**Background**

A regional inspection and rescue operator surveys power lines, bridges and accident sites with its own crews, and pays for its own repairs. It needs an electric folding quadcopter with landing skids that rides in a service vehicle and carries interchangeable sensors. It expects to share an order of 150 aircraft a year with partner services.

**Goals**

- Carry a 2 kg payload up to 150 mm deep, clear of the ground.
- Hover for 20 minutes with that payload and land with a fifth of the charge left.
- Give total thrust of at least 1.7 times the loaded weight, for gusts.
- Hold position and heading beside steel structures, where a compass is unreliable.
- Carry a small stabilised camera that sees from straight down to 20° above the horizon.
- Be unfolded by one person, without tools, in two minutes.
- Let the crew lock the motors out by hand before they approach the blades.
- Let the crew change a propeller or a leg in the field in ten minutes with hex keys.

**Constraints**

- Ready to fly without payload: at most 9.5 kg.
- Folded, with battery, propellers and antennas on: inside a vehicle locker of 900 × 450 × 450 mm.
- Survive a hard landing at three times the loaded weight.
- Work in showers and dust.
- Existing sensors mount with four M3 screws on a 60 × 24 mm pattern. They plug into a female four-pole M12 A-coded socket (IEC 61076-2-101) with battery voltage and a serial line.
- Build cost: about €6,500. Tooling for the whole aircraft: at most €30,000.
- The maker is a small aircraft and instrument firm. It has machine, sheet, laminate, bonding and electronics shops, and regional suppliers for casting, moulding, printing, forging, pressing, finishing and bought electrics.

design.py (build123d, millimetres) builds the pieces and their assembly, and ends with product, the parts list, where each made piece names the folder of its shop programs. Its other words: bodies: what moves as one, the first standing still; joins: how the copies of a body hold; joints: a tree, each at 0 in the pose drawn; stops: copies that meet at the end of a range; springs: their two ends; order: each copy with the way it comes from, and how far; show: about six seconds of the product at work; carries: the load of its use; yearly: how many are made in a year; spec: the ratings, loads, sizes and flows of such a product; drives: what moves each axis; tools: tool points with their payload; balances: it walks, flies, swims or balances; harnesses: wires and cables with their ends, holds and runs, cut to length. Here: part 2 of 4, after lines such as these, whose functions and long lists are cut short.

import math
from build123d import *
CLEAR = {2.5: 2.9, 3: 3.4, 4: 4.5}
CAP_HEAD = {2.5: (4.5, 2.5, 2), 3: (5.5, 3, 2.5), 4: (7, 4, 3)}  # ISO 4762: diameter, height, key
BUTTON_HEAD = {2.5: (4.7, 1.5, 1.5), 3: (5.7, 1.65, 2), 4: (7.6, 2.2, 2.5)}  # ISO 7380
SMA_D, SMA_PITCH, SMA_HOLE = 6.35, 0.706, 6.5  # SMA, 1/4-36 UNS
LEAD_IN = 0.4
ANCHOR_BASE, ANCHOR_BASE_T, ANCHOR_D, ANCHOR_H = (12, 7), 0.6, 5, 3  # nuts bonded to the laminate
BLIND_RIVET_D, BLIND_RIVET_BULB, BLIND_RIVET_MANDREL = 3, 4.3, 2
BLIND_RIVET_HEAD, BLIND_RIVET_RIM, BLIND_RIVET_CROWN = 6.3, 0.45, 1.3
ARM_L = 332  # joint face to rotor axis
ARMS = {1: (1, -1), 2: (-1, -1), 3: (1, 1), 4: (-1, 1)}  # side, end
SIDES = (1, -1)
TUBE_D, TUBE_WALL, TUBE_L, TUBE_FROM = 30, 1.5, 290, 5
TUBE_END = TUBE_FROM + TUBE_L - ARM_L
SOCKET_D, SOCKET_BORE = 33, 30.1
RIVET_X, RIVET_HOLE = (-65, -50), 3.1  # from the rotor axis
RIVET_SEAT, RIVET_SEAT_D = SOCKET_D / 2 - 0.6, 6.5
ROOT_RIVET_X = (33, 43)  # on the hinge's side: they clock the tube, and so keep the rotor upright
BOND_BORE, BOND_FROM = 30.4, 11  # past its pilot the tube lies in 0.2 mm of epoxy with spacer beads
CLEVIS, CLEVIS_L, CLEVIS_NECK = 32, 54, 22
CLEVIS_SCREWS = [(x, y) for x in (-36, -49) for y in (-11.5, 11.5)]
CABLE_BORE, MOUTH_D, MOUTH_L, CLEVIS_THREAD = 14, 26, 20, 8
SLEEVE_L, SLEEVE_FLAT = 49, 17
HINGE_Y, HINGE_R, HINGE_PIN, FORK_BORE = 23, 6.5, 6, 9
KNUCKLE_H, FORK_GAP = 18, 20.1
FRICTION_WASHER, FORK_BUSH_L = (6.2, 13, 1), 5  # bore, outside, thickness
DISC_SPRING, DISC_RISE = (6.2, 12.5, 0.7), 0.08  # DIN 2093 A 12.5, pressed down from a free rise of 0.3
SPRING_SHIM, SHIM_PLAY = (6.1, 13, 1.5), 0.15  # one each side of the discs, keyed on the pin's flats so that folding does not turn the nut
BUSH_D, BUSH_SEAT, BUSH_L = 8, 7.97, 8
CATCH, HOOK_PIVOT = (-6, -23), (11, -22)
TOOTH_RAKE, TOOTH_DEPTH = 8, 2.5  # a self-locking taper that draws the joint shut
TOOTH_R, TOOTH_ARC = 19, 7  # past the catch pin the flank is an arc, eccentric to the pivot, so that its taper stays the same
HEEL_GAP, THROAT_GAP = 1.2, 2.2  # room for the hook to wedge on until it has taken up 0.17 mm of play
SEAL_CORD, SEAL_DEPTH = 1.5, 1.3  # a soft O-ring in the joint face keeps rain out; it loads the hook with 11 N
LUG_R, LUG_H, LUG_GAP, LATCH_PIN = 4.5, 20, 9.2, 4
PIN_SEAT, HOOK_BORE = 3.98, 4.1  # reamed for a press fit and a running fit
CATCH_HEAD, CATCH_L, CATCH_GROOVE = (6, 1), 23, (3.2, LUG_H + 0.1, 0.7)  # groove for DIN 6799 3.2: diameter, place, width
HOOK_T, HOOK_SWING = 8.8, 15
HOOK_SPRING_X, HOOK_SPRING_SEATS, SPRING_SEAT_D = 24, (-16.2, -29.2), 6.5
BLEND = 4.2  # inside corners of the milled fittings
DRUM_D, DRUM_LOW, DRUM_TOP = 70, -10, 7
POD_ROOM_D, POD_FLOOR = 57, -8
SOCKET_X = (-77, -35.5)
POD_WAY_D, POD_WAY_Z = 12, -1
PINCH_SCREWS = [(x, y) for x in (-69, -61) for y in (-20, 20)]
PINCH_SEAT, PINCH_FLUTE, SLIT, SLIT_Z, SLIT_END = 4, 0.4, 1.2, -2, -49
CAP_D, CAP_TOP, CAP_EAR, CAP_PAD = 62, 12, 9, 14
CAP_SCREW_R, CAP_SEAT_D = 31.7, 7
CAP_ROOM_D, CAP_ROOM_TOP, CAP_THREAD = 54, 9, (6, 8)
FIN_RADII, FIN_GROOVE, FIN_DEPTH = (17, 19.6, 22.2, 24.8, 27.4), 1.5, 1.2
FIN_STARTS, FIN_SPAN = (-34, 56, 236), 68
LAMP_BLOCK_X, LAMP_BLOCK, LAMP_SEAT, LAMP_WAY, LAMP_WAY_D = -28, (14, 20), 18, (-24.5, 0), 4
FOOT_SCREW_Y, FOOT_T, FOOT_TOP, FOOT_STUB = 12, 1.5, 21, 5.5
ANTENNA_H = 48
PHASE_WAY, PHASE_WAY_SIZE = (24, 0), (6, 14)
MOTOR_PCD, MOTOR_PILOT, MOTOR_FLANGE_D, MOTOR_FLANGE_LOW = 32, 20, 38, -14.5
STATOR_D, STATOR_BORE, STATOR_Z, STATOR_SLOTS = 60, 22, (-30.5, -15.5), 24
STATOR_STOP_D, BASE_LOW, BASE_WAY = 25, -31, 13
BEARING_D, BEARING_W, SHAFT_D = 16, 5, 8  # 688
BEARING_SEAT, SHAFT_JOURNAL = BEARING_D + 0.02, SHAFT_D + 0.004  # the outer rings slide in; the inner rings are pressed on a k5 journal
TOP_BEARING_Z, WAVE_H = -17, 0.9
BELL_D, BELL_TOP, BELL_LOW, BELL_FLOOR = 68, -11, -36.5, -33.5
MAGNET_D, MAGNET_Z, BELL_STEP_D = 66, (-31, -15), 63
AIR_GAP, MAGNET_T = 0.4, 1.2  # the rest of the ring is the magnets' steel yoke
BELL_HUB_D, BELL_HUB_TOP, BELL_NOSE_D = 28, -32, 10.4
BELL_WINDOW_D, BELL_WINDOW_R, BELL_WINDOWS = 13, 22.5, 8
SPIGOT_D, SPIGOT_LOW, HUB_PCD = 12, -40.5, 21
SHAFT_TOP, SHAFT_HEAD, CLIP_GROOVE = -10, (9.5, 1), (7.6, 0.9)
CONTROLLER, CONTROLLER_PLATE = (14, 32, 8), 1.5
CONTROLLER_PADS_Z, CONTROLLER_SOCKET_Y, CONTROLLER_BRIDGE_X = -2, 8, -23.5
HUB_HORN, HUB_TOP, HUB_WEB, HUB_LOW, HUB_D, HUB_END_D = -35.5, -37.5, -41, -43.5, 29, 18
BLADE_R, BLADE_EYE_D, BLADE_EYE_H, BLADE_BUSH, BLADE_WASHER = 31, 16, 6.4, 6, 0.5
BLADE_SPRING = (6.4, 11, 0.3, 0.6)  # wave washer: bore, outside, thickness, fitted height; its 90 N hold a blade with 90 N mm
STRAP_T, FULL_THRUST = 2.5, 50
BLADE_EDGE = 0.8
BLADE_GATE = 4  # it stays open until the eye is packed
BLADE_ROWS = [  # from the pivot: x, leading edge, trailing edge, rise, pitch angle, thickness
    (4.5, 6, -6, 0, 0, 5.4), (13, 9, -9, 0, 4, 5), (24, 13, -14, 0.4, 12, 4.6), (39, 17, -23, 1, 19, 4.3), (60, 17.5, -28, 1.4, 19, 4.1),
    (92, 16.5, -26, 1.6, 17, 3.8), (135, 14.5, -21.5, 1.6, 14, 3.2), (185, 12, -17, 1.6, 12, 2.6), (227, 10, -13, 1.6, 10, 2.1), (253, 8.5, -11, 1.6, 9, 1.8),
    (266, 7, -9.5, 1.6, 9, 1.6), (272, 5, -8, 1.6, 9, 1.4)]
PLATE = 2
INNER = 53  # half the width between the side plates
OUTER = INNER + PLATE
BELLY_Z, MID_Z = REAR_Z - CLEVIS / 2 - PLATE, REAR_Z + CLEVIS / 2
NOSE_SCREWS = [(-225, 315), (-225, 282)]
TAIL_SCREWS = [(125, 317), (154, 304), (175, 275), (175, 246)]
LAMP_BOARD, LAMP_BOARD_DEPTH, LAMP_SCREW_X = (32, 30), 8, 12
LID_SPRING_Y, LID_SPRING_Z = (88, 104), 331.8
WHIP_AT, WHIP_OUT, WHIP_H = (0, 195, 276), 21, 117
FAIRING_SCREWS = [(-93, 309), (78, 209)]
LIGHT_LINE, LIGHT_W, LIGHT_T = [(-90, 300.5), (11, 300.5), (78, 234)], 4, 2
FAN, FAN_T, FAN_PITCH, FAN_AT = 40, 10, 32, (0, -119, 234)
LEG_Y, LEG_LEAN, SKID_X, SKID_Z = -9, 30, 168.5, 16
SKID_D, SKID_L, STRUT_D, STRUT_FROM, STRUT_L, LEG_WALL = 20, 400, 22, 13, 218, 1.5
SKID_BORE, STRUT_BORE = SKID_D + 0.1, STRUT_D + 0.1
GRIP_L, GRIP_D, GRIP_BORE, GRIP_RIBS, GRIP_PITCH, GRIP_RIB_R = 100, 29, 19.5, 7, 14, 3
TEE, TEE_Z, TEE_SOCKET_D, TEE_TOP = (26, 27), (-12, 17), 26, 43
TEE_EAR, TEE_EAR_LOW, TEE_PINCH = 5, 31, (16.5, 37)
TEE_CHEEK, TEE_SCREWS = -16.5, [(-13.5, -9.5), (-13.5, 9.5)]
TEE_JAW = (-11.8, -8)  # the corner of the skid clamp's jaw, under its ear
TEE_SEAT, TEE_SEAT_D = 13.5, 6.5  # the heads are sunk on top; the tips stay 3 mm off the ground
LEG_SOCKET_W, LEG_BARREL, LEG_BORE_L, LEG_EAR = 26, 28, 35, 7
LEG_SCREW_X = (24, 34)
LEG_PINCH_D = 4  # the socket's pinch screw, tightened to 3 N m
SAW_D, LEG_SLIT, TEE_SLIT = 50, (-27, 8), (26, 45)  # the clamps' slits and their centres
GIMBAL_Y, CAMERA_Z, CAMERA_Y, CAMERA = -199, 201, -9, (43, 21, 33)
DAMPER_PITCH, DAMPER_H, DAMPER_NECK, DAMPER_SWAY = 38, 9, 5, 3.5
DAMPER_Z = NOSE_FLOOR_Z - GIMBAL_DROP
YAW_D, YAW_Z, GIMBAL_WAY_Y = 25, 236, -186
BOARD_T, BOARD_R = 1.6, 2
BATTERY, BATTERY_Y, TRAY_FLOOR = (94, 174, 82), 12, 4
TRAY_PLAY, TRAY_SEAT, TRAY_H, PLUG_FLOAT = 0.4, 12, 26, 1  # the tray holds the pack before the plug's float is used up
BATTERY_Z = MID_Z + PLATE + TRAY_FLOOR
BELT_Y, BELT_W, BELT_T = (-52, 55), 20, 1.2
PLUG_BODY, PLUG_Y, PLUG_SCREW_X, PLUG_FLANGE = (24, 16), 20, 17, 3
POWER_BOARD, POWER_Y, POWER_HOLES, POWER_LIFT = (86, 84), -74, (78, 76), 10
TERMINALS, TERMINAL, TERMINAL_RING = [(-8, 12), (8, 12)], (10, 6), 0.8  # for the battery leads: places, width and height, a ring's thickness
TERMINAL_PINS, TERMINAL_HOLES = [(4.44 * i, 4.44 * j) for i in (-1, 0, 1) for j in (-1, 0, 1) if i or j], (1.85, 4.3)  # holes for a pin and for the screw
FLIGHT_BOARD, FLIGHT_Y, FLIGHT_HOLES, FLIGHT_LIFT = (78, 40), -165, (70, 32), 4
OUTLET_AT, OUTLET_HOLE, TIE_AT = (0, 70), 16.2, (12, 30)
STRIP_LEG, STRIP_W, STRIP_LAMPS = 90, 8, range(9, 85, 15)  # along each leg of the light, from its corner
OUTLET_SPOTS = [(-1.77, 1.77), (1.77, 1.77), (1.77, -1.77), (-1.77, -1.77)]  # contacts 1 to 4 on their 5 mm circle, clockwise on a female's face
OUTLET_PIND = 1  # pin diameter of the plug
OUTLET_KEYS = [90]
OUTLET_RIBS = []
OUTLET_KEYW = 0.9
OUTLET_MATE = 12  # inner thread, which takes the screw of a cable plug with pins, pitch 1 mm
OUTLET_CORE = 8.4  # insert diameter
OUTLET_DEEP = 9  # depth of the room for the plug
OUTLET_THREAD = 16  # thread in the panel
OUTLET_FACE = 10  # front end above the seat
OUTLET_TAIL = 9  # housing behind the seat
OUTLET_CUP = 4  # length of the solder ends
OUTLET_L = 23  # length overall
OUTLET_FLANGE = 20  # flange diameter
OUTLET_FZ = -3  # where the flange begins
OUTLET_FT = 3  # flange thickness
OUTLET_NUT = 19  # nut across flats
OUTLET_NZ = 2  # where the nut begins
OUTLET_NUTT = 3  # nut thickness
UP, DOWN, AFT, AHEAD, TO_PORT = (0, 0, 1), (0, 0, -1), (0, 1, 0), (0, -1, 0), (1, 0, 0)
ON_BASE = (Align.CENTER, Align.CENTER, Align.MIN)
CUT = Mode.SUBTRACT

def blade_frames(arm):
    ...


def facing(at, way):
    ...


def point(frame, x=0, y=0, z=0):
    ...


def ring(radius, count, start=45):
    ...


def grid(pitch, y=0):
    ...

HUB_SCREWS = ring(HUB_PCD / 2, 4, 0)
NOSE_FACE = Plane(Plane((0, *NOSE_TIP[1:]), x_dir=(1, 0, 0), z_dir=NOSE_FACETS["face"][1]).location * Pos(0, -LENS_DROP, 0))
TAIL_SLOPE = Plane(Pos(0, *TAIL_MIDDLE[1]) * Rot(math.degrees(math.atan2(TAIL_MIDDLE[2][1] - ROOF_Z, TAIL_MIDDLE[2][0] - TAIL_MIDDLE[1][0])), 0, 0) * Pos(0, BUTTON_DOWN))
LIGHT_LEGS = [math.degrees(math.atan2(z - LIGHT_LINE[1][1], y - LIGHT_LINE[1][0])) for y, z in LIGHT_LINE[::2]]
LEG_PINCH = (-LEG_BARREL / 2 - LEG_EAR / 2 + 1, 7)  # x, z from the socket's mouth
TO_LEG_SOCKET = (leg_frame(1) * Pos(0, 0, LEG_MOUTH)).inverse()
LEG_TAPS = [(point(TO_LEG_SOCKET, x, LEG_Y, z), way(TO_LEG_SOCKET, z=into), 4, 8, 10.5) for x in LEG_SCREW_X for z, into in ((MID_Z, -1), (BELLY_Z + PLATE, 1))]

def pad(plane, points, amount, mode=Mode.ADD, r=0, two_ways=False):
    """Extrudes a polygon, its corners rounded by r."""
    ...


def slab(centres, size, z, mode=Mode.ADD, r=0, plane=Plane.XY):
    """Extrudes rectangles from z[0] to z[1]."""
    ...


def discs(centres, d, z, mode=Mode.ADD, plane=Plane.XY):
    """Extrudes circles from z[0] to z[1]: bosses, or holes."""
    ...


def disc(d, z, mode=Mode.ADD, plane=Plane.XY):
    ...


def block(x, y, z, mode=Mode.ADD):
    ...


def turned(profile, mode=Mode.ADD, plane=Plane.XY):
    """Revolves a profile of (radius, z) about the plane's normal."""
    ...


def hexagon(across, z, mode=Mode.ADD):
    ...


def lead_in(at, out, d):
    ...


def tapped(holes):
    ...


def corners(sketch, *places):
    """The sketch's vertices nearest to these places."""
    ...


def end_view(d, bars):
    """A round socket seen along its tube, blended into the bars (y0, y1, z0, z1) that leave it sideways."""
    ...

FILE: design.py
# ---------------------------------------------------------------- folding joint

def make_arm_clevis():
    half = CLEVIS / 2
    with BuildPart() as clevis:
        with BuildSketch() as plan:
            Polygon((-CLEVIS_L, -half), (CATCH[0] - LUG_R, -half), (CATCH[0] - LUG_R, CATCH[1] - LUG_R), (0, CATCH[1] - LUG_R), (0, HINGE_Y - HINGE_R), (HINGE_R, HINGE_Y - HINGE_R),
                    (HINGE_R, HINGE_Y + HINGE_R), (-3, HINGE_Y + HINGE_R), (-17, half), (-CLEVIS_L, half), align=None)
            fillet(corners(plan, (HINGE_R, HINGE_Y - HINGE_R), (HINGE_R, HINGE_Y + HINGE_R), (-3, HINGE_Y + HINGE_R)), HINGE_R - 1)
            fillet(corners(plan, (CATCH[0] - LUG_R, -half), (CATCH[0] - LUG_R, CATCH[1] - LUG_R), (0, CATCH[1] - LUG_R), (-17, half)), BLEND)
        extrude(amount=half, both=True)
        with BuildPart(mode=CUT):  # the neck is round on the latch's side
            block((-CLEVIS_NECK, 0), (-30, 0), (-half, half))
            extrude(end_view(CLEVIS, [(-30, 0, -LUG_H / 2, LUG_H / 2)]), -CLEVIS_NECK, mode=CUT)
        block((-CLEVIS_NECK, 10), (half, 30), (-FORK_GAP / 2, FORK_GAP / 2), CUT)
        block((-CLEVIS_NECK, 10), (-30, -half), (-LUG_GAP / 2, LUG_GAP / 2), CUT)
        disc(MOUTH_D, (-MOUTH_L, 0), CUT, Plane.YZ)
        disc(MOUTH_D + 2 * SEAL_CORD, (-SEAL_DEPTH, 0), CUT, Plane.YZ)
        disc(CABLE_BORE, (-CLEVIS_L, 0), CUT, Plane.YZ)
        discs([(0, HINGE_Y)], FORK_BORE, (-half, half), CUT)
        discs([CATCH], LATCH_PIN, (-half, half), CUT)
        tapped([((x, y, s * half), (0, 0, -s), 4, CLEVIS_THREAD, half) for x, y in CLEVIS_SCREWS for s in SIDES])
        for s in SIDES:
            lead_in((0, HINGE_Y, s * half), (0, 0, s), FORK_BORE)
    return clevis.part


def make_root_sleeve():
    lug_x, lug_y = (HOOK_PIVOT[0] - LUG_R, HOOK_PIVOT[0] + LUG_R), HOOK_PIVOT[1] - LUG_R
    with BuildPart() as sleeve:
        with BuildSketch() as plan:
            Polygon((0, -SLEEVE_FLAT), (lug_x[0], -SLEEVE_FLAT), (lug_x[0], lug_y), (lug_x[1], lug_y), (lug_x[1], -SLEEVE_FLAT), (SLEEVE_L, -SLEEVE_FLAT), (SLEEVE_L, SLEEVE_FLAT),
                    (18, SLEEVE_FLAT), (3, HINGE_Y + HINGE_R), (-HINGE_R, HINGE_Y + HINGE_R), (-HINGE_R, HINGE_Y - HINGE_R), (0, HINGE_Y - HINGE_R), align=None)
            fillet(corners(plan, (-HINGE_R, HINGE_Y - HINGE_R), (-HINGE_R, HINGE_Y + HINGE_R), (3, HINGE_Y + HINGE_R)), HINGE_R - 1)
            fillet(corners(plan, (18, SLEEVE_FLAT), *((x, y) for x in lug_x for y in (lug_y, -SLEEVE_FLAT))), BLEND)
        extrude(amount=SOCKET_D, both=True)
        extrude(end_view(SOCKET_D, [(-30, 0, -LUG_H / 2, LUG_H / 2), (0, 30, -KNUCKLE_H / 2, KNUCKLE_H / 2)]), SLEEVE_L, both=True, mode=Mode.INTERSECT)
        block((0, SLEEVE_L), (-30, -SLEEVE_FLAT), (-LUG_GAP / 2, LUG_GAP / 2), CUT)
        disc(SOCKET_BORE, (TUBE_FROM, SLEEVE_L), CUT, Plane.YZ)
        disc(MOUTH_D, (0, TUBE_FROM), CUT, Plane.YZ)
        disc(BOND_BORE, (BOND_FROM, SLEEVE_L), CUT, Plane.YZ)
        lead_in((SLEEVE_L, 0, 0), (1, 0, 0), BOND_BORE)
        discs([(x, 0) for x in ROOT_RIVET_X], RIVET_HOLE, (-HINGE_Y, 0), CUT, Plane.XZ)
        discs([(0, HINGE_Y)], BUSH_SEAT, (-LUG_H, LUG_H), CUT)
        discs([HOOK_PIVOT], PIN_SEAT, (-LUG_H, LUG_H), CUT)
        lead_in((*HOOK_PIVOT, LUG_H / 2), UP, PIN_SEAT)
        lead_in((0, HINGE_Y, KNUCKLE_H / 2), UP, BUSH_SEAT)
        discs([(HOOK_SPRING_X, 0)], SPRING_SEAT_D, (-HOOK_SPRING_SEATS[0], 20), CUT, Plane.XZ)
    return sleeve.part


def make_latch_hook():
    rake, arc, swing = math.radians(TOOTH_RAKE), math.radians(TOOTH_ARC), math.radians(HOOK_SWING)
    throat, tip, back, end = CATCH[1] - LATCH_PIN / 2 - THROAT_GAP, CATCH[1] + TOOTH_DEPTH, HOOK_SPRING_SEATS[1] - 3, 42
    knee = CATCH[1] - LATCH_PIN / 2 * math.sin(rake) - TOOTH_R * math.tan(arc / 2) * math.cos(rake)
    flank = [(CATCH[0] - LATCH_PIN / 2 / math.cos(rake) - (y - CATCH[1]) * math.tan(rake), y) for y in (knee, tip)]
    root = (flank[0][0] + (knee - throat) * math.tan(rake + arc), throat)
    relief = (-10.8, -28.3)  # pressed, the nose clears the side plate
    toe = HOOK_PIVOT[1] - (SLEEVE_FLAT + HOOK_PIVOT[1] + (end - HOOK_PIVOT[0]) * math.sin(swing)) / math.cos(swing)  # pressed, it stops on the sleeve
    with BuildPart() as hook:
        with BuildSketch() as plan:
            Polygon((-16, -27), relief, (-9.2, back), (end, back), (end, toe), (36, -26.8), (19, -26.8), (15, -SLEEVE_FLAT - HEEL_GAP),  # nose, thumb pad, hub
                    (1, -SLEEVE_FLAT - HEEL_GAP), (-2, throat), root, *flank, (flank[1][0] - 1.2, tip), align=None)  # heel, tooth and its lead-in
            fillet(corners(plan, flank[0]), TOOTH_R)
            fillet(corners(plan, (-2, throat)), 2.5)
            fillet(corners(plan, root, relief, (19, -26.8), (-16, -27), (end, back)), 1.6)
            with Locations(HOOK_PIVOT):
                Circle(HOOK_BORE / 2, mode=CUT)
        extrude(amount=HOOK_T / 2, both=True)
        discs([(HOOK_SPRING_X, 0)], SPRING_SEAT_D, (20, -HOOK_SPRING_SEATS[1]), CUT, Plane.XZ)
    return hook.part


PIN_SEAT_Z, DISC_SEAT_Z = KNUCKLE_H / 2 + FRICTION_WASHER[2], -CLEVIS / 2 - SPRING_SHIM[2]
DISC_END_Z = DISC_SEAT_Z - 2 * DISC_SPRING[2] - DISC_RISE
PIN_HEAD, PIN_SHANK, PIN_KEY = (FORK_BORE - 0.03, 8), (HINGE_PIN - 0.03, 30), (4, 3)  # diameter or width, and length
PIN_FLATS, PIN_FLAT_L, PIN_CHAMFER = 5.1, 5, 0.6  # at the shank's end
PIN_THREAD, PIN_PITCH, PIN_L, PIN_RELIEF = 5, 0.8, 38.5, (3.9, 1.3)


def make_hinge_pin():
    """Its origin lies under its head, which slides in the upper ear and bears on the knuckle."""
    (head, high), (shank, long), r, neck = PIN_HEAD, PIN_SHANK, PIN_THREAD / 2, PIN_RELIEF[0] / 2
    with BuildPart() as pin:
        turned([(0, high), (head / 2, high), (head / 2, 0), (shank / 2, 0), (shank / 2, PIN_CHAMFER - long), (shank / 2 - PIN_CHAMFER, -long), (neck, -long), (neck, -long - PIN_RELIEF[1]),
                (r, -long - PIN_RELIEF[1]), (r, LEAD_IN - PIN_L), (r - LEAD_IN, -PIN_L), (0, -PIN_L)])
        hexagon(PIN_KEY[0], (high - PIN_KEY[1], high), CUT)
        disc(PIN_KEY[0], (high - PIN_KEY[1] - 1, high), CUT)
        for s in SIDES:
            block((-shank, shank), (s * PIN_FLATS / 2, s * shank), (-long, PIN_FLAT_L - long), CUT)
    return pin.part


def make_spring_shim():
    bore, outside, t = SPRING_SHIM
    with BuildPart() as shim:
        disc(outside, (0, t))
        with BuildSketch():
            Circle(bore / 2)
            Rectangle(outside, PIN_FLATS + SHIM_PLAY, mode=Mode.INTERSECT)
        extrude(amount=t, mode=CUT)
    return shim.part


def make_tube(d, wall, length):
    with BuildPart() as tube:
        disc(d, (0, length))
        disc(d - 2 * wall, (0, length), CUT)
    return tube.part


# The hook's spring presses with 8 to 13 N when shut; the thumb needs up to 6 N to start it and 11 N at the end.
HOOK_SPRING = {"outer": 6, "wire": 0.8, "active_coils": 8, "free_length": 17, "fitted_length": round(HOOK_SPRING_SEATS[0] - HOOK_SPRING_SEATS[1], 1)}
LID_SPRING = {"outer": 3.6, "wire": 0.4, "active_coils": 16, "free_length": 21, "fitted_length": LID_SPRING_Y[1] - LID_SPRING_Y[0]}


def make_hook_spring():
    return make_tube(HOOK_SPRING["outer"], HOOK_SPRING["wire"], HOOK_SPRING["fitted_length"])


def make_lid_spring():
    return make_tube(LID_SPRING["outer"], LID_SPRING["wire"], LID_SPRING["fitted_length"])


def make_arm_tube():
    """Lies along x, measured from the joint face."""
    with BuildPart() as tube:
        disc(TUBE_D, (TUBE_FROM, TUBE_FROM + TUBE_L), plane=Plane.YZ)
        disc(TUBE_D - 2 * TUBE_WALL, (0, ARM_L), CUT, Plane.YZ)
        discs([(ARM_L + x, 0) for x in RIVET_X], RIVET_HOLE, (0, TUBE_D), CUT)
        discs([(x, 0) for x in ROOT_RIVET_X], RIVET_HOLE, (-TUBE_D, TUBE_D), CUT, Plane.XZ)  # through both walls, to suit either side
    return tube.part


# ---------------------------------------------------------------- pod and motor

def make_motor_mount():
    ear_x, ear_y = (PINCH_SCREWS[0][0] - 4, PINCH_SCREWS[-1][0] + 4), PINCH_SCREWS[-1][1] + 4.5
    with BuildPart() as mount:
        with BuildSketch() as plan:
            Circle(DRUM_D / 2)
            half = [(0, SLEEVE_FLAT), (ear_x[1], SLEEVE_FLAT), (ear_x[1], ear_y), (ear_x[0], ear_y), (SOCKET_X[0], SLEEVE_FLAT)]
            Polygon(*half, *((x, -y) for x, y in reversed(half)), align=None)
            fillet(corners(plan, *((-30, s * SLEEVE_FLAT) for s in SIDES)), 20)
            fillet(corners(plan, *((ear_x[1], s * SLEEVE_FLAT) for s in SIDES)), BLEND)
            fillet(corners(plan, *((x, s * ear_y) for x in ear_x for s in SIDES)), 3)
            with Locations(*((sum(ear_x) / 2, s * (ear_y + BLEND - PINCH_FLUTE)) for s in SIDES)):
                Circle(BLEND, mode=CUT)  # parts the two screws' bosses
        extrude(amount=SOCKET_D, both=True)
        extrude(end_view(SOCKET_D, [(-40, 40, DRUM_LOW, DRUM_TOP)]), 80, both=True, mode=Mode.INTERSECT)
        for z in ((DRUM_TOP, 20), (-20, DRUM_LOW)):
            block((SOCKET_X[1], 40), (-40, 40), z, CUT)
        disc(POD_ROOM_D, (POD_FLOOR, DRUM_TOP), CUT)
        disc(MOTOR_PILOT, (DRUM_LOW, POD_FLOOR), CUT)
        discs(ring(MOTOR_PCD / 2, 4), CLEAR[3], (DRUM_LOW, POD_FLOOR), CUT)
        slab([PHASE_WAY], PHASE_WAY_SIZE, (DRUM_LOW, POD_FLOOR), CUT, 2.5)
        tapped([((x, y, DRUM_TOP), DOWN, 2.5, *CAP_THREAD) for x, y in ring(CAP_SCREW_R, 4)])
        disc(SOCKET_BORE, (SOCKET_X[0], TUBE_END), CUT, Plane.YZ)
        lead_in((SOCKET_X[0], 0, 0), (-1, 0, 0), SOCKET_BORE)
        discs([(0, POD_WAY_Z)], POD_WAY_D, (-40, -20), CUT, Plane.YZ)
        discs([(x, 0) for x in RIVET_X], RIVET_HOLE, (0, SOCKET_D), CUT)
        discs([(x, 0) for x in RIVET_X], RIVET_SEAT_D, (RIVET_SEAT, SOCKET_D), CUT)
        block((SOCKET_X[0], SLIT_END), (-30, 30), (SLIT_Z, SLIT_Z + SLIT), CUT)
        discs(PINCH_SCREWS, 3, (-20, SLIT_Z), CUT)
        discs(PINCH_SCREWS, CLEAR[3], (SLIT_Z, PINCH_SEAT), CUT)
        discs(PINCH_SCREWS, 6, (PINCH_SEAT, 20), CUT)
    return mount.part


def make_pod_cap():
    screws = ring(CAP_SCREW_R, 4)
    with BuildPart() as cap:
        with BuildSketch(Plane.XY.offset(DRUM_TOP)) as plan:
            Circle(CAP_D / 2)
            with Locations(*screws):
                Circle(3.2)
            with Locations((LAMP_BLOCK_X, 0)):
                RectangleRounded(*LAMP_BLOCK, 2)
            fillet([v for v in plan.vertices() if abs(math.hypot(v.X, v.Y) - CAP_D / 2) < 0.01 and abs(v.Y) > 1], 2.1)
        extrude(amount=CAP_TOP - DRUM_TOP)
        with BuildSketch(Plane.XY.offset(CAP_TOP)):  # cooling fins
            for radius in FIN_RADII:
                for start in FIN_STARTS:
                    SlotArc(CenterArc((0, 0), radius, start, FIN_SPAN, mode=Mode.PRIVATE), FIN_GROOVE)
        extrude(amount=-FIN_DEPTH, mode=CUT)
        slab([(LAMP_BLOCK_X, 0)], LAMP_BLOCK, (CAP_TOP, LAMP_SEAT), r=2)
        slab([(0, 0)], (14, 2 * FOOT_SCREW_Y + 7), (CAP_TOP, CAP_PAD), r=6)
        disc(CAP_ROOM_D, (DRUM_TOP, CAP_ROOM_TOP), CUT)
        discs(screws, CAP_SEAT_D, (CAP_EAR, CAP_TOP), CUT)
        discs(screws, CLEAR[2.5], (DRUM_TOP, CAP_EAR), CUT)
        disc(SMA_HOLE, (DRUM_TOP, CAP_PAD), CUT)
        discs([(0, s * FOOT_SCREW_Y) for s in SIDES], 2.5, (DRUM_TOP, CAP_PAD), CUT)
        discs([LAMP_WAY], LAMP_WAY_D, (DRUM_TOP, LAMP_SEAT), CUT)
    return cap.part


BASE_TOP = POD_FLOOR - 0.3
STATOR_SEAT_R, PILOT_R = STATOR_BORE / 2 - 0.02, MOTOR_PILOT / 2 - 0.03
BASE_FOOT = [(STATOR_SEAT_R - LEAD_IN, BASE_LOW), (STATOR_SEAT_R, BASE_LOW + LEAD_IN), (STATOR_SEAT_R, STATOR_Z[1]), (STATOR_STOP_D / 2, STATOR_Z[1]), (STATOR_STOP_D / 2, MOTOR_FLANGE_LOW),
             (MOTOR_FLANGE_D / 2, MOTOR_FLANGE_LOW)]
BASE_HEAD = [(PILOT_R - LEAD_IN, BASE_TOP), (PILOT_R, BASE_TOP - LEAD_IN), (PILOT_R, DRUM_LOW), (MOTOR_FLANGE_D / 2, DRUM_LOW)]
BASE_LOWER_SEAT, BASE_UPPER_SEAT = ([(BEARING_D / 2 + LEAD_IN, mouth), (BEARING_SEAT / 2, mouth + into * LEAD_IN), (BEARING_SEAT / 2, floor), (BASE_WAY / 2, floor)]  # bonded below, floating above
                                    for mouth, into, floor in ((BASE_LOW, 1, BASE_LOW + BEARING_W), (BASE_TOP, -1, TOP_BEARING_Z - WAVE_H)))


def make_motor_base():
    with BuildPart() as base:
        turned(BASE_FOOT + BASE_HEAD[::-1] + BASE_UPPER_SEAT + BASE_LOWER_SEAT[::-1])
        discs(ring(MOTOR_PCD / 2, 4), 3, (MOTOR_FLANGE_LOW, DRUM_LOW), CUT)
    return base.part


BELL_OUTSIDE = [(SPIGOT_D / 2 - 0.02 - LEAD_IN, SPIGOT_LOW), (SPIGOT_D / 2 - 0.02, SPIGOT_LOW + LEAD_IN), (SPIGOT_D / 2 - 0.02, HUB_TOP), (BELL_HUB_D / 2, HUB_TOP), (BELL_HUB_D / 2, BELL_LOW),
                (BELL_D / 2 - 0.6, BELL_LOW), (BELL_D / 2, BELL_LOW + 0.6), (BELL_D / 2, BELL_TOP)]
BELL_SEAM = (BELL_LOW + 2, 0.7, 0.4)  # a groove above the rim: z, width, depth

def make_motor_bell():
    z, w, depth = BELL_SEAM
    with BuildPart() as bell:
        turned(BELL_OUTSIDE + [(MAGNET_D / 2, BELL_TOP), (MAGNET_D / 2, MAGNET_Z[0]), (BELL_STEP_D / 2, MAGNET_Z[0]), (BELL_STEP_D / 2, BELL_FLOOR), (BELL_HUB_D / 2, BELL_FLOOR),
                               (BELL_HUB_D / 2, BELL_HUB_TOP), (BELL_NOSE_D / 2, BELL_HUB_TOP), (BELL_NOSE_D / 2, BASE_LOW), (SHAFT_D / 2, BASE_LOW), (SHAFT_D / 2, SPIGOT_LOW)])
        turned([(BELL_D / 2 - depth, z), (BELL_D, z), (BELL_D, z + w), (BELL_D / 2 - depth, z + w)], CUT)
        discs(ring(BELL_WINDOW_R, BELL_WINDOWS), BELL_WINDOW_D, (BELL_LOW, BELL_FLOOR), CUT)
        discs(HUB_SCREWS, 3, (HUB_TOP, BELL_HUB_TOP), CUT)
        lead_in((0, 0, SPIGOT_LOW), DOWN, SHAFT_D)
    return bell.part


SHAFT_PRESS, SHAFT_STEP = SHAFT_D + 0.03, BASE_LOW - 0.5


def make_motor_shaft():
    """Its head stops on the bell's spigot, which sets the bearings' preload."""
    head, low = SHAFT_HEAD[0] / 2, SPIGOT_LOW - SHAFT_HEAD[1]
    r, fat, groove, clip = SHAFT_JOURNAL / 2, SHAFT_PRESS / 2, CLIP_GROOVE[0] / 2, TOP_BEARING_Z + BEARING_W
    with BuildPart() as shaft:
        turned([(0, low), (head, low), (head, SPIGOT_LOW), (fat, SPIGOT_LOW), (fat, SHAFT_STEP - 1), (r, SHAFT_STEP), (r, clip - 0.1), (groove, clip - 0.1), (groove, clip - 0.1 + CLIP_GROOVE[1]),
                (r, clip - 0.1 + CLIP_GROOVE[1]), (r, SHAFT_TOP - LEAD_IN), (r - LEAD_IN, SHAFT_TOP), (0, SHAFT_TOP)])
    return shaft.part


def make_stator():
    low, high = STATOR_Z
    with BuildPart() as stator:
        with BuildSketch(Plane.XY.offset(low)):
            Circle(STATOR_D / 2)
            Circle(STATOR_D / 2 - 1.2, mode=CUT)
            with PolarLocations(STATOR_D / 2, STATOR_SLOTS, 180 / STATOR_SLOTS):
                Rectangle(4, 1.6, mode=CUT)  # slot openings between the pole shoes
            Circle(19)
            with PolarLocations(23.7, STATOR_SLOTS):
                Rectangle(11, 2.4)
            Circle(STATOR_BORE / 2, mode=CUT)
        extrude(amount=high - low)
        with Locations((0, 0, (low + high) / 2)):
            with PolarLocations(24, STATOR_SLOTS):
                Box(8, 4.8, high - low + 4)  # coils
    return stator.part


def make_magnet_ring():
    with BuildPart() as magnets:
        disc(MAGNET_D - 0.06, MAGNET_Z)
        disc(STATOR_D + 2 * (AIR_GAP + MAGNET_T), MAGNET_Z, CUT)
        with Locations((0, 0, sum(MAGNET_Z) / 2)):
            with PolarLocations(STATOR_D / 2 + AIR_GAP, 28):
                Box(MAGNET_T + 0.2, 5.4, STATOR_Z[1] - STATOR_Z[0], align=(Align.MIN, Align.CENTER, Align.CENTER))
    return magnets.part


def make_speed_controller():
    """A potted module on an aluminium plate, which the motor's screws clamp to the pod's floor."""
    with BuildPart() as controller:
        disc(54, (0, CONTROLLER_PLATE))
        block((17, 30), (-30, 30), (0, CONTROLLER_PLATE), CUT)
        slab([(CONTROLLER_BRIDGE_X, 0)], (6, 4), (CONTROLLER_PLATE, 3.7))  # bridge for a cable tie
        slab([(CONTROLLER_BRIDGE_X, 0)], (3.4, 4), (CONTROLLER_PLATE, 2.8), CUT)
        slab([(0, 0)], CONTROLLER[:2], (CONTROLLER_PLATE, CONTROLLER[2]), r=1.5)
        slab([(0, s * CONTROLLER_SOCKET_Y) for s in SIDES], (4, 6), (CONTROLLER[2], CONTROLLER[2] + 4.4))  # sockets
        discs([(s * 21, 5.2) for s in SIDES], 8, (-8, 8), plane=Plane.YZ)  # capacitors
        discs(ring(MOTOR_PCD / 2, 4), CLEAR[3], (0, CONTROLLER_PLATE), CUT)
    return controller.part


def make_pod_lamp(side):
    """Stands on the aft half of the cap's block; its stem lines the hole for its leads."""
    with BuildPart() as lamp:
        slab([(-5, 3.5 * side)], (16, 13), (0, 5), r=3)
        fillet(lamp.edges().group_by(Axis.Z)[-1], 2.5)
        disc(LAMP_WAY_D - 0.1, (CAP_ROOM_TOP - LAMP_SEAT, 0))
    return lamp.part


def foot_flange():
    slab([(0, 0)], (13, 2 * FOOT_SCREW_Y + 6), (0, FOOT_T), r=6)
    discs([(0, s * FOOT_SCREW_Y) for s in SIDES], CLEAR[2.5], (0, FOOT_T), CUT)


def make_blanking_plate():
    with BuildPart() as plate:
        foot_flange()
    return plate.part


def make_antenna_foot():
    with BuildPart() as foot:
        foot_flange()
        turned([(0, FOOT_T), (6.5, FOOT_T), (15, 4), (15, 5.5), (10, FOOT_TOP - CAP_PAD), (0, FOOT_TOP - CAP_PAD)])
        discs([(0, s * (FOOT_SCREW_Y + 1)) for s in SIDES], 7.4, (FOOT_T, FOOT_TOP - CAP_PAD), CUT)
        disc(SMA_D, (-FOOT_STUB, FOOT_TOP - CAP_PAD + 6))
    return foot.part


def make_rtk_antenna():
    with BuildPart() as antenna:
        turned([(0, 0), (10.3, 0), (10.8, 1), (10.8, 16), (10, 17), (10, ANTENNA_H), (0, ANTENNA_H)])
        fillet(antenna.edges().sort_by(Axis.Z)[-1], 1)
        with Locations((0, 0, 12)):
            with PolarLocations(11.2, 6):
                Box(2, 5, 10, mode=CUT)  # finger flats
        disc(SMA_D, (0, 7), CUT)
    return antenna.part


# ---------------------------------------------------------------- propeller

BLADE_HOLES = [(s * BLADE_R, 0) for s in SIDES]


def hub_outline(z, waist):
    with BuildSketch(Plane.XY.offset(z)) as outline:
        tip = BLADE_R + HUB_END_D / 2
        Polygon((0, -waist / 2), (tip, 0.5 - HUB_END_D / 2), (tip, HUB_END_D / 2 - 0.5), (0, waist / 2), (-tip, HUB_END_D / 2 - 0.5), (-tip, 0.5 - HUB_END_D / 2), align=None)
        fillet(outline.vertices(), HUB_END_D / 2 - 0.5)
    return outline.sketch


def make_propeller_hub():
    with BuildPart() as hub:
        extrude(hub_outline(HUB_LOW, HUB_D), HUB_HORN - HUB_LOW)
        disc(BELL_D + 2, (HUB_TOP, HUB_HORN), CUT)
        slab([(0, 0)], (2 * BLADE_R - HUB_END_D, 40), (HUB_LOW, HUB_WEB), CUT)
        disc(SPIGOT_D, (HUB_LOW, HUB_TOP), CUT)
        lead_in((0, 0, HUB_TOP), UP, SPIGOT_D)
        discs(HUB_SCREWS, CLEAR[3], (HUB_LOW, HUB_TOP), CUT)
        discs(BLADE_HOLES, 4, (HUB_LOW, HUB_TOP), CUT)
    return hub.part


def make_hub_strap():
    with BuildPart() as strap:
        extrude(hub_outline(0, 20), STRAP_T)
        discs(BLADE_HOLES, 4.3, (0, STRAP_T), CUT)
        discs(HUB_SCREWS, CAP_HEAD[3][0] + 1, (0, STRAP_T), CUT)  # the hub's screws and their key pass, so the propeller comes off whole
    return strap.part


def blade_plane(row):
    """The plane of a section: its x runs along the chord toward the leading edge."""
    x, _, _, rise, angle, _ = row
    return Plane((x, 0, rise), x_dir=(0, math.cos(math.radians(angle)), math.sin(math.radians(angle))), z_dir=(1, 0, 0))


def make_ccw_blade():
    aerofoil = [(0.7, 0.34), (0.35, 0.5), (0.1, 0.37)]  # share of the chord behind the leading edge, share of the thickness
    eye, half = BLADE_EYE_D / 2, BLADE_EYE_H / 2
    with BuildPart() as blade:
        for row in BLADE_ROWS:
            x, lead, trail, _, _, thick = row
            camber = min(x / 100, 0.35)
            upper, lower = ([(lead + (trail - lead) * c, s * (t * BLADE_EDGE + t * (thick - BLADE_EDGE) * (1 + s * camber))) for c, t in aerofoil] for s in SIDES)
            with BuildSketch(blade_plane(row)):
                with BuildLine():
                    Spline((trail, BLADE_EDGE / 2), *upper, (lead, 0), *reversed(lower), (trail, -BLADE_EDGE / 2))
                    Line((trail, -BLADE_EDGE / 2), (trail, BLADE_EDGE / 2))
                make_face()
        loft()
        turned([(0, -half), (eye - 0.1, -half), (eye, 0), (eye - 0.1, half), (0, half)])
        slab([(1 - eye, 0)], (2, BLADE_GATE), (-BLADE_GATE / 2, BLADE_GATE / 2))  # the gate is trimmed to this pad
        disc(BLADE_BUSH + 0.2, (-half, half), CUT)
    return blade.part


def make_cw_blade():
    other = make_ccw_blade()
    with BuildPart() as blade:
        mirror(other, about=Plane.XZ)
    return blade.part


# ---------------------------------------------------------------- landing gear

def make_leg_socket():
    """Its origin is the middle of the mouth, with z up the strut."""
    half, lean = LEG_BARREL / 2, math.radians(LEG_LEAN)
    across = lambda z, off: SKID_X - (z - SKID_Z) * math.tan(lean) + off / math.cos(lean)
    floor, inboard = BELLY_Z + PLATE, LEG_SCREW_X[0] - 5
    seat = [point(TO_LEG_SOCKET, x, LEG_Y, z)[::2] for x, z in ((across(MID_Z, half), MID_Z), (inboard, MID_Z), (inboard, floor), (across(floor, -half), floor))]
    with BuildPart() as socket:
        with BuildSketch(Plane.XZ) as profile:
            Polygon((half, 0), *seat, (-half, 20), (-half - LEG_EAR, 13), (-half - LEG_EAR, 0), align=None)
            fillet(corners(profile, seat[-1], (-half, 20)), BLEND)
        extrude(amount=LEG_SOCKET_W / 2, both=True)
        disc(STRUT_BORE, (0, LEG_BORE_L), CUT)
        lead_in((0, 0, 0), DOWN, STRUT_BORE)
        discs([LEG_SLIT], SAW_D, (-SLIT / 2, SLIT / 2), CUT, Plane.XZ)
        discs([LEG_PINCH], CLEAR[LEG_PINCH_D], (0, LEG_SOCKET_W), CUT, Plane.XZ)
        discs([LEG_PINCH], LEG_PINCH_D, (-LEG_SOCKET_W, 0), CUT, Plane.XZ)
        tapped(LEG_TAPS)
    return socket.part


def make_skid_tee():
    w, l = TEE
    with BuildPart() as tee:
        pad(Plane.XZ, [(w / 2, TEE_Z[1]), (TEE_CHEEK, TEE_Z[1]), (TEE_CHEEK, -TEE_EAR), (TEE_JAW[0], -TEE_EAR), TEE_JAW, (-5, TEE_Z[0]), (5, TEE_Z[0]), (w / 2, -4)], l / 2, two_ways=True)
        with BuildSketch(Plane.XY.offset(TEE_Z[1])) as plan:
            Circle(TEE_SOCKET_D / 2)
            Rectangle(2 * TEE_EAR, 20, align=(Align.CENTER, Align.MIN))
            fillet(corners(plan, (TEE_EAR, 12), (-TEE_EAR, 12)), BLEND)
        extrude(amount=TEE_TOP - TEE_Z[1])
        slab([(l / 2 + 10, TEE_EAR_LOW - 15)], (20, 30), (-w, w), CUT, 3.2, Plane.YZ)
        disc(STRUT_BORE, (STRUT_FROM, TEE_TOP), CUT)
        lead_in((0, 0, TEE_TOP), UP, STRUT_BORE)
        disc(SKID_BORE, (-l, l), CUT, Plane.XZ)
        lead_in((0, -l / 2, 0), (0, -1, 0), SKID_BORE)
        block((-w, 0), (-l, l), (-SLIT / 2, SLIT / 2), CUT)
        discs([TEE_SLIT], SAW_D, (-SLIT / 2, SLIT / 2), CUT, Plane.YZ)
        discs(TEE_SCREWS, CLEAR[3], (0, TEE_Z[1]), CUT)
        discs(TEE_SCREWS, TEE_SEAT_D, (TEE_SEAT, TEE_Z[1]), CUT)
        discs(TEE_SCREWS, 3, (-TEE_EAR, 0), CUT)
        discs([TEE_PINCH], CLEAR[3], (0, w), CUT, Plane.YZ)
        discs([TEE_PINCH], 3, (-w, 0), CUT, Plane.YZ)
    return tee.part


def make_strut():
    return make_tube(STRUT_D, LEG_WALL, STRUT_L)


def make_skid():
    return make_tube(SKID_D, LEG_WALL, SKID_L)


def make_skid_sleeve():
    first = (GRIP_L - (GRIP_RIBS - 1) * GRIP_PITCH) / 2
    with BuildPart() as sleeve:
        with BuildSketch(Plane.XZ):
            Polygon((GRIP_BORE / 2, 0), (GRIP_D / 2, 0), (GRIP_D / 2, GRIP_L), (GRIP_BORE / 2, GRIP_L), align=None)
            with Locations(*((SKID_Z - GRIP_RIB_R, first + k * GRIP_PITCH) for k in range(GRIP_RIBS))):
                Circle(GRIP_RIB_R)
        revolve(axis=Axis.Z)
    return sleeve.part


# ---------------------------------------------------------------- bought units

def make_gimbal_base():
    top = DAMPER_Z + DAMPER_H
    with BuildPart() as base:
        with BuildSketch(Plane.XY.offset(top)):
            for turn in (45, -45):
                SlotCenterToCenter(DAMPER_PITCH * math.sqrt(2), 12, rotation=turn)
        extrude(amount=PLATE)
        discs(grid((DAMPER_PITCH, DAMPER_PITCH)), DAMPER_NECK, (top, top + PLATE), CUT)
        slab([(0, 2)], (26, 32), (top, top + 6), r=5)  # its controller
        disc(YAW_D, (YAW_Z, top))  # yaw motor
        disc(8, (YAW_Z, YAW_Z + 8), CUT)
    return base.part


def make_gimbal_yaw_arm():
    with BuildPart() as arm:
        pad(Plane.YZ, [(0, YAW_Z - 6), (29, YAW_Z - 9), (29, CAMERA_Z), (35, CAMERA_Z), (35, YAW_Z - 6), (0, YAW_Z - 1)], 7, r=2, two_ways=True)
        turned([(0, YAW_Z - 7), (10, YAW_Z - 7), (12.5, YAW_Z - 4), (12.5, YAW_Z - 0.1), (3.95, YAW_Z - 0.1), (3.95, YAW_Z + 7.9), (0, YAW_Z + 7.9)])
        discs([(0, CAMERA_Z)], 18, (-35, -29), plane=Plane.XZ)  # the roll motor's stator
        discs([(0, CAMERA_Z)], 6, (-34, -29), CUT, Plane.XZ)
    return arm.part


def make_gimbal_roll_arm():
    cheek = CAMERA[0] / 2 + 0.1
    with BuildPart() as arm:
        pad(Plane.XY.offset(CAMERA_Z - 5), [(0, 19), (-20, 19), (-34, 4), (-34, CAMERA_Y), (-29, CAMERA_Y), (-29, 2), (-18, 14), (0, 14)], 10, r=1.5)
        turned([(0, cheek + 6), (3, cheek + 6), (3, cheek), (10, cheek), (10, cheek + 13.5), (8.5, cheek + 15), (0, cheek + 15)], plane=Plane((0, CAMERA_Y, CAMERA_Z), z_dir=(-1, 0, 0)))  # pitch motor
        discs([(0, CAMERA_Z)], 20, (-28.9, -14), plane=Plane.XZ)  # roll motor
        discs([(0, CAMERA_Z)], 5.9, (-33.9, -19), plane=Plane.XZ)
    return arm.part


def make_gimbal_camera():
    w, l, h = CAMERA
    with BuildPart() as camera:
        Box(w, l, h)
        fillet(camera.edges(), 2.5)
        slab([(0, 2)], (w - 7, h - 11), (l / 2 - 0.5, l / 2), CUT, 2, Plane.XZ)  # window
        slab([(-6, -2)], (12, 10), (h / 2 - 0.4, h / 2), CUT, 1)  # card cover
        discs([(-3, 1)], 9, (l / 2 - 1.2, l / 2), CUT, Plane.XZ)  # lens
        disc(5.9, (-w / 2 - 6, 0), plane=Plane.YZ)
    return camera.part


def make_damper():
    neck, top = DAMPER_NECK / 2, DAMPER_H + PLATE
    with BuildPart() as damper:
        turned([(1.2, -PLATE - 1.2), (3.8, -PLATE - 1.2), (3.8, -PLATE), (neck, -PLATE), (neck, 0), (4, 0), (5.2, 2.5), (5.2, DAMPER_H - 2.5), (4, DAMPER_H), (neck, DAMPER_H),
                (neck, top), (3.8, top), (3.8, top + 1.2), (1.2, top + 1.2)])
    return damper.part


def make_battery():
    with BuildPart() as battery:
        Box(*BATTERY, align=ON_BASE)
        fillet(battery.edges(), 3)
        slab([(0, PLUG_Y - BATTERY_Y)], [size + 2 * PLUG_FLOAT for size in PLUG_BODY], (0, 10), CUT, 2)
        slab([(0, y) for y in (-22, 12)], (50, 14), (BATTERY[2] - 10, BATTERY[2]), CUT, 5)  # finger wells
    return battery.part


def make_battery_strap():
    high = BATTERY_Z + BATTERY[2] - MID_Z
    with BuildPart() as strap:
        slab([(0, high / 2)], (BATTERY[0] + 2 * BELT_T, high + 2 * BELT_T), (-BELT_W / 2, BELT_W / 2), r=BELT_T, plane=Plane.XZ)
        slab([(0, high / 2)], (BATTERY[0], high), (-BELT_W / 2, BELT_W / 2), CUT, plane=Plane.XZ)
    return strap.part


def make_battery_socket():
    with BuildPart() as socket:
        slab([(0, 0)], (2 * PLUG_SCREW_X + 8, PLUG_BODY[1]), (0, PLUG_FLANGE), r=2)
        slab([(0, 0)], PLUG_BODY, (-13, 12), r=2)
        chamfer(socket.edges().group_by(Axis.Z)[-1], 1)
        discs([(s * PLUG_SCREW_X, 0) for s in SIDES], 3, (0, PLUG_FLANGE), CUT)
    return socket.part


def make_module(size):
    """A shielded radio module with cooling ribs."""
    with BuildPart() as module:
        slab([(0, 0)], size[:2], (0, size[2]), r=2)
        slab([(s * x, 0) for s in SIDES for x in (8, 12, 16, 20)], (2, size[1] - 6), (size[2] - 1.5, size[2]), CUT)
    return module.part


def make_whip_antenna():
    """Its origin is on the tail's face."""
    with BuildPart() as whip:
        disc(10, (-WHIP_OUT, -2), plane=Plane.XZ)
        turned([(0, -6), (4, -6), (5.2, -4), (5.2, 45), (3.6, 70), (2.8, WHIP_H - 2), (1.8, WHIP_H), (0, WHIP_H)], plane=Plane((0, WHIP_OUT, 0)))
        disc(SMA_D, (-9, -2), CUT, Plane.XZ)
    return whip.part


def make_sma_jack():
    with BuildPart() as jack:
        hexagon(8, (-2, 0))
        disc(SMA_D, (0, 10))
        disc(4, (-7, -2))
    return jack.part


def make_light_strip():
    """Two like legs on a corner link."""
    with BuildPart() as strip:
        disc(STRIP_W + 1, (0, 1))
        for turn in LIGHT_LEGS:
            leg = Plane(Rot(0, 0, turn))
            slab([(STRIP_LEG / 2, 0)], (STRIP_LEG, STRIP_W), (0, 1), plane=leg)
            slab([(along, 0) for along in STRIP_LAMPS], (3.5, 2.8), (1, 2), plane=leg)
    return strip.part


def make_outlet_shell():
    with BuildPart() as shell:
        with Locations((0, 0, -OUTLET_TAIL)):
            Cylinder(OUTLET_THREAD / 2, OUTLET_TAIL + OUTLET_FACE, align=(Align.CENTER, Align.CENTER, Align.MIN))
        with Locations((0, 0, OUTLET_FZ)):
            Cylinder(OUTLET_FLANGE / 2, OUTLET_FT, align=(Align.CENTER, Align.CENTER, Align.MIN))
        chamfer(shell.faces().sort_by(Axis.Z)[-1].edges(), 0.4)
        Cylinder(OUTLET_MATE / 2, 3 * OUTLET_L, mode=Mode.SUBTRACT)
    return shell.part


def make_outlet_insert():
    with BuildPart() as insert:
        with Locations((0, 0, -OUTLET_TAIL)):
            Cylinder(OUTLET_MATE / 2 - 0.03, OUTLET_TAIL + OUTLET_FACE - OUTLET_DEEP, align=(Align.CENTER, Align.CENTER, Align.MIN))
            Cylinder(OUTLET_CORE / 2, OUTLET_TAIL + OUTLET_FACE - 0.5, align=(Align.CENTER, Align.CENTER, Align.MIN))
        for turn in OUTLET_KEYS:  # keyways of the coding
            with Locations(Location((0, 0, OUTLET_FACE), (0, 0, turn)) * Location((OUTLET_CORE / 2, 0, 0))):
                Box(0.7, OUTLET_KEYW, 2 * OUTLET_DEEP, mode=Mode.SUBTRACT)
        for turn in OUTLET_RIBS:  # coding B has a rib instead, so that no A plug enters
            with Locations(Location((0, 0, OUTLET_FACE - 0.5 - OUTLET_DEEP / 2), (0, 0, turn)) * Location((OUTLET_CORE / 2, 0, 0))):
                Box(1.2, OUTLET_KEYW, OUTLET_DEEP)
        with Locations(*OUTLET_SPOTS):
            Cylinder(OUTLET_PIND / 2 + 0.23, 3 * OUTLET_L, mode=Mode.SUBTRACT)
    return insert.part


def make_outlet_contacts():
    with BuildPart() as contacts:
        with BuildSketch(Plane.XY.offset(-OUTLET_TAIL - OUTLET_CUP)):
            with Locations(*OUTLET_SPOTS):
                Circle(OUTLET_PIND / 2 + 0.2)
        extrude(amount=OUTLET_L - 0.8)
        for z, depth in ((OUTLET_FACE - 0.8, -OUTLET_DEEP), (-OUTLET_TAIL - OUTLET_CUP, OUTLET_CUP - 0.8)):  # for the plug's pins, and for the solder
            with BuildSketch(Plane.XY.offset(z)):
                with Locations(*OUTLET_SPOTS):
                    Circle(OUTLET_PIND / 2 + 0.02)
            extrude(amount=depth, mode=Mode.SUBTRACT)
    return contacts.part


def make_outlet_nut():
    with BuildPart() as nut:
        with BuildSketch(Plane.XY.offset(OUTLET_NZ)):
            RegularPolygon(OUTLET_NUT / 2, 6, major_radius=False)
            Circle(OUTLET_THREAD / 2 + 0.04, mode=Mode.SUBTRACT)
        extrude(amount=OUTLET_NUTT)
    return nut.part


def make_power_terminal():
    with BuildPart() as terminal:
        Box(TERMINAL[0], *TERMINAL, align=ON_BASE)
        disc(4, (0, TERMINAL[1]), CUT)
        slab(TERMINAL_PINS, (1, 1), (-BOARD_T - 0.9, 0))
    return terminal.part


def make_barometer_cap():
    with BuildPart() as cap:
        slab([(0, 0)], (8, 10), (0, 5))
        slab([(0, 0)], (4, 6), (0, 2), CUT)
    return cap.part


def make_fan_frame():
    with BuildPart() as frame:
        slab([(0, 0)], (FAN, FAN), (0, FAN_T), r=3.4)
        disc(37.4, (0, FAN_T), CUT)
        disc(21, (0, 2))
        with PolarLocations(14.5, 3, -90):
            Box(10, 3.8, 2, align=ON_BASE)
        disc(3, (2, 8))
        discs(grid((FAN_PITCH, FAN_PITCH)), 3.5, (0, FAN_T), CUT)
    return frame.part


def make_fan_rotor():
    with BuildPart() as rotor:
        disc(21, (2.1, FAN_T - 0.5))
        with Locations((0, 0, 6)):
            with PolarLocations(13.4, 7):
                Box(8.4, 9, 0.8, rotation=(38, 0, 0))
        disc(3.1, (2, 8.1), CUT)
    return rotor.part


def make_safety_switch():
    with BuildPart() as switch:
        turned([(0, -18), (5, -18), (5, -12), (6, -12), (6, 0), (7, 0), (7, 0.7), (6.2, 1.5), (4.6, 1.5), (4.6, -2.5), (0, -2.5)])
        slab([(0, 0)], (6, 4.4), (-22, -18))  # socket
    return switch.part


def make_safety_button():
    with BuildPart() as button:
        disc(9, (-1, 1.8))
    return button.part


def make_board(size, holes, d=3.2):
    with BuildPart() as board:
        slab([(0, 0)], size, (0, BOARD_T), r=BOARD_R)
        discs(holes, d, (0, BOARD_T), CUT)
    return board.part


def make_power_board():
    plain = make_board(POWER_BOARD, grid(POWER_HOLES))
    with BuildPart() as board:
        add(plain)
        discs([(x + i, y + j) for x, y in TERMINALS for i, j in TERMINAL_PINS], TERMINAL_HOLES[0], (0, BOARD_T), CUT)
        discs(TERMINALS, TERMINAL_HOLES[1], (0, BOARD_T), CUT)
    return board.part


def make_flight_board():
    return make_board(FLIGHT_BOARD, grid(FLIGHT_HOLES))


def make_lamp_board():
    return make_board(LAMP_BOARD, [(s * LAMP_SCREW_X, 0) for s in SIDES], 2.7)


# ---------------------------------------------------------------- standard parts

def make_cap_screw(size, length):
    d, h, key = CAP_HEAD[size]
    with BuildPart() as screw:
        turned([(0, -length), (size / 2 - 0.35, -length), (size / 2, 0.35 - length), (size / 2, 0), (d / 2, 0), (d / 2, h - 0.3), (d / 2 - 0.3, h), (0, h)])
        hexagon(key, (0.45 * h, h), CUT)
    return screw.part


def make_button_screw(size, length):
    d, h, key = BUTTON_HEAD[size]
    with BuildPart() as screw:
        with BuildSketch(Plane.XZ):
            with BuildLine():
                Polyline((0.62 * key, h), (0, h), (0, -length), (size / 2 - 0.35, -length), (size / 2, 0.35 - length), (size / 2, 0), (d / 2, 0), (d / 2, 0.15 * h))
                RadiusArc((0.62 * key, h), (d / 2, 0.15 * h), 0.6 * d)
            make_face()
        revolve(axis=Axis.Z)
        hexagon(key, (0.4 * h, h), CUT)
    return screw.part


def make_tapping_screw(d, length):
    with BuildPart() as screw:
        turned([(0, -length), (0.1 * d, -length), (d / 2, 0.8 * d - length), (d / 2, 0), (0.95 * d, 0), (0.95 * d, 0.48 * d), (0.62 * d, 0.83 * d), (0, 0.83 * d)])
        for size in ((d, 0.2 * d), (0.2 * d, d)):
            slab([(0, 0)], size, (0.38 * d, d), CUT)
    return screw.part


def make_nut(d, across, h):
    with BuildPart() as nut:
        hexagon(across, (0, h))
        disc(d, (0, h), CUT)
    return nut.part


def make_ring(bore, d, h):
    return make_tube(d, (d - bore) / 2, h)


def make_flanged(bore, d, length, flange, t):
    with BuildPart() as bush:
        disc(flange, (0, t))
        disc(d, (-length, 0))
        disc(bore, (-length, t), CUT)
    return bush.part


def make_clip(groove, d, t, gap):
    with BuildPart() as clip:
        disc(d, (0, t))
        disc(groove, (0, t), CUT)
        block((-gap / 2, gap / 2), (-d, 0), (0, t), CUT)
    return clip.part


def make_blind_rivet_body(grip):
    bore, back = BLIND_RIVET_MANDREL / 2, -grip
    with BuildPart() as body:
        with BuildSketch(Plane.XZ):
            with BuildLine():
                Polyline((BLIND_RIVET_HEAD / 2, BLIND_RIVET_RIM), (BLIND_RIVET_HEAD / 2, 0), (BLIND_RIVET_D / 2, 0), (BLIND_RIVET_D / 2, back))
                Spline((BLIND_RIVET_D / 2, back), (BLIND_RIVET_BULB / 2, back - 0.4 * BLIND_RIVET_D), (0.54 * BLIND_RIVET_D, back - BLIND_RIVET_D), tangents=((1, 0), (-0.2, -1)))  # swollen by the mandrel
                Polyline((0.54 * BLIND_RIVET_D, back - BLIND_RIVET_D), (bore, back - BLIND_RIVET_D), (bore, BLIND_RIVET_CROWN))
                ThreePointArc((bore, BLIND_RIVET_CROWN), (0.32 * BLIND_RIVET_HEAD, BLIND_RIVET_RIM + 0.72 * (BLIND_RIVET_CROWN - BLIND_RIVET_RIM)), (BLIND_RIVET_HEAD / 2, BLIND_RIVET_RIM))
            make_face()
        revolve(axis=Axis.Z)
    return body.part


def make_blind_rivet_mandrel(grip):
    top, tail = 0.3 * BLIND_RIVET_CROWN, -grip - BLIND_RIVET_D
    with BuildPart() as mandrel:
        with Locations((0, 0, (top + tail) / 2)):
            Cylinder(BLIND_RIVET_MANDREL / 2, top - tail)  # broken off inside the head
        with Locations((0, 0, tail - 0.2 * BLIND_RIVET_D)):
            Cylinder(0.46 * BLIND_RIVET_D, 0.4 * BLIND_RIVET_D)
        fillet(mandrel.edges().group_by(Axis.Z)[0], 0.25 * BLIND_RIVET_D)
    return mandrel.part


def make_joint_seal():
    with BuildPart() as seal:
        Torus((MOUTH_D + SEAL_CORD) / 2, SEAL_CORD / 2)
    return seal.part


def make_dowel(d, length):
    with BuildPart() as dowel:
        disc(d, (0, length))
        chamfer(dowel.edges().filter_by(GeomType.CIRCLE), 0.1 * d)
    return dowel.part


def make_bearing_outer():
    with BuildPart() as race:
        turned([(5.35, 0.3), (6.8, 0.3), (6.8, 0), (BEARING_D / 2, 0), (BEARING_D / 2, BEARING_W), (6.8, BEARING_W), (6.8, BEARING_W - 0.3), (5.35, BEARING_W - 0.3)])
    return race.part


def make_wave_washer(bore, outside, t, high):
    rims = [Edge.make_spline([(x, y, (high - t) / 2 * (1 + math.cos(3 * math.atan2(y, x)))) for x, y in ring(d / 2, 36, 0)], periodic=True) for d in (bore, outside)]
    with BuildPart() as washer:
        extrude(Face.make_surface_from_curves(*rims), t, dir=UP)
    return washer.part


def make_disc_spring():
    bore, outside, t = DISC_SPRING
    with BuildPart() as spring:
        turned([(outside / 2, 0), (outside / 2, t), (bore / 2, DISC_RISE + t), (bore / 2, DISC_RISE)])
    return spring.part


def make_lock_nut():
    with BuildPart() as nut:
        hexagon(8, (0, 4.7))
        turned([(0, 4.7), (3.75, 4.7), (3.2, 6.2), (0, 6.2)])
        disc(PIN_THREAD, (0, 6.2), CUT)
    return nut.part


def make_anchor_nut():
    with BuildPart() as nut:
        with BuildSketch():
            SlotOverall(*ANCHOR_BASE)
        extrude(amount=ANCHOR_BASE_T)
        disc(ANCHOR_D, (0, ANCHOR_H))
        disc(3, (0, ANCHOR_H), CUT)
    return nut.part


def make_catch_pin():
    r, (head, high), (d, at, w) = LATCH_PIN / 2 - 0.01, CATCH_HEAD, CATCH_GROOVE
    with BuildPart() as pin:
        turned([(0, high), (head / 2, high), (head / 2, 0), (r, 0), (r, -at), (d / 2, -at), (d / 2, -at - w), (r, -at - w), (r, 1 - CATCH_L), (r - 0.5, -CATCH_L), (0, -CATCH_L)])
    return pin.part


# ---------------------------------------------------------------- where the copies stand

def upright(centres, z, out=UP):
    return [facing((x, y, z), out) for x, y in centres]


def sideways(centres, x, out=1):
    return [facing((s * x, y, z), (s * out, 0, 0)) for s in SIDES for y, z in centres]


def on_arms(frame, places, arms=ARMS):
    return {arm: [frame(arm) * place for place in places] for arm in arms}


def on_blades(*heights):
    return {arm: [frame * Pos(0, 0, z) for frame in blade_frames(arm) for z in heights] for arm in ARMS}


def on_sides(x, t):
    """A flat piece of thickness t on each side, its inner face at x."""
    return [Plane.YZ.offset(x).location, Plane.YZ.offset(-x - t).location]


def anchors(side):
    """The nuts inside a side plate, each lying along the nearest edge."""
    level, standing = FAIRING_SCREWS + TAIL_SCREWS[:2], NOSE_SCREWS + TAIL_SCREWS[2:]
    return [Plane((side * INNER, y, z), along, (-side, 0, 0)).location for holes, along in ((level, AFT), (standing, UP)) for y, z in holes]


OVER = Rot(180, 0, 0)
STRAP_TOP = HUB_LOW - BLADE_EYE_H - 2 * BLADE_WASHER - BLADE_SPRING[3]
POD_GRIP, ROOT_GRIP = (seat - TUBE_D / 2 + TUBE_WALL for seat in (RIVET_SEAT, SLEEVE_FLAT))
FAN_PLACE = Plane(FAN_AT, x_dir=(0, 0, 1), z_dir=(0, -1, 0)).location

SWITCH_PLACE, OUTLET_PLACE = TAIL_SLOPE.location, Pos(*OUTLET_AT, BELLY_Z + PLATE) * OVER
STRIP_PLACES = [Plane.YZ.offset(s * OUTER).location * Pos(*LIGHT_LINE[1]) * turn for s, turn in ((1, Location()), (-1, Rot(0, 0, sum(LIGHT_LEGS)) * OVER))]
LAMP_PLACE = NOSE_FACE.offset(-LAMP_BOARD_DEPTH - BOARD_T).location
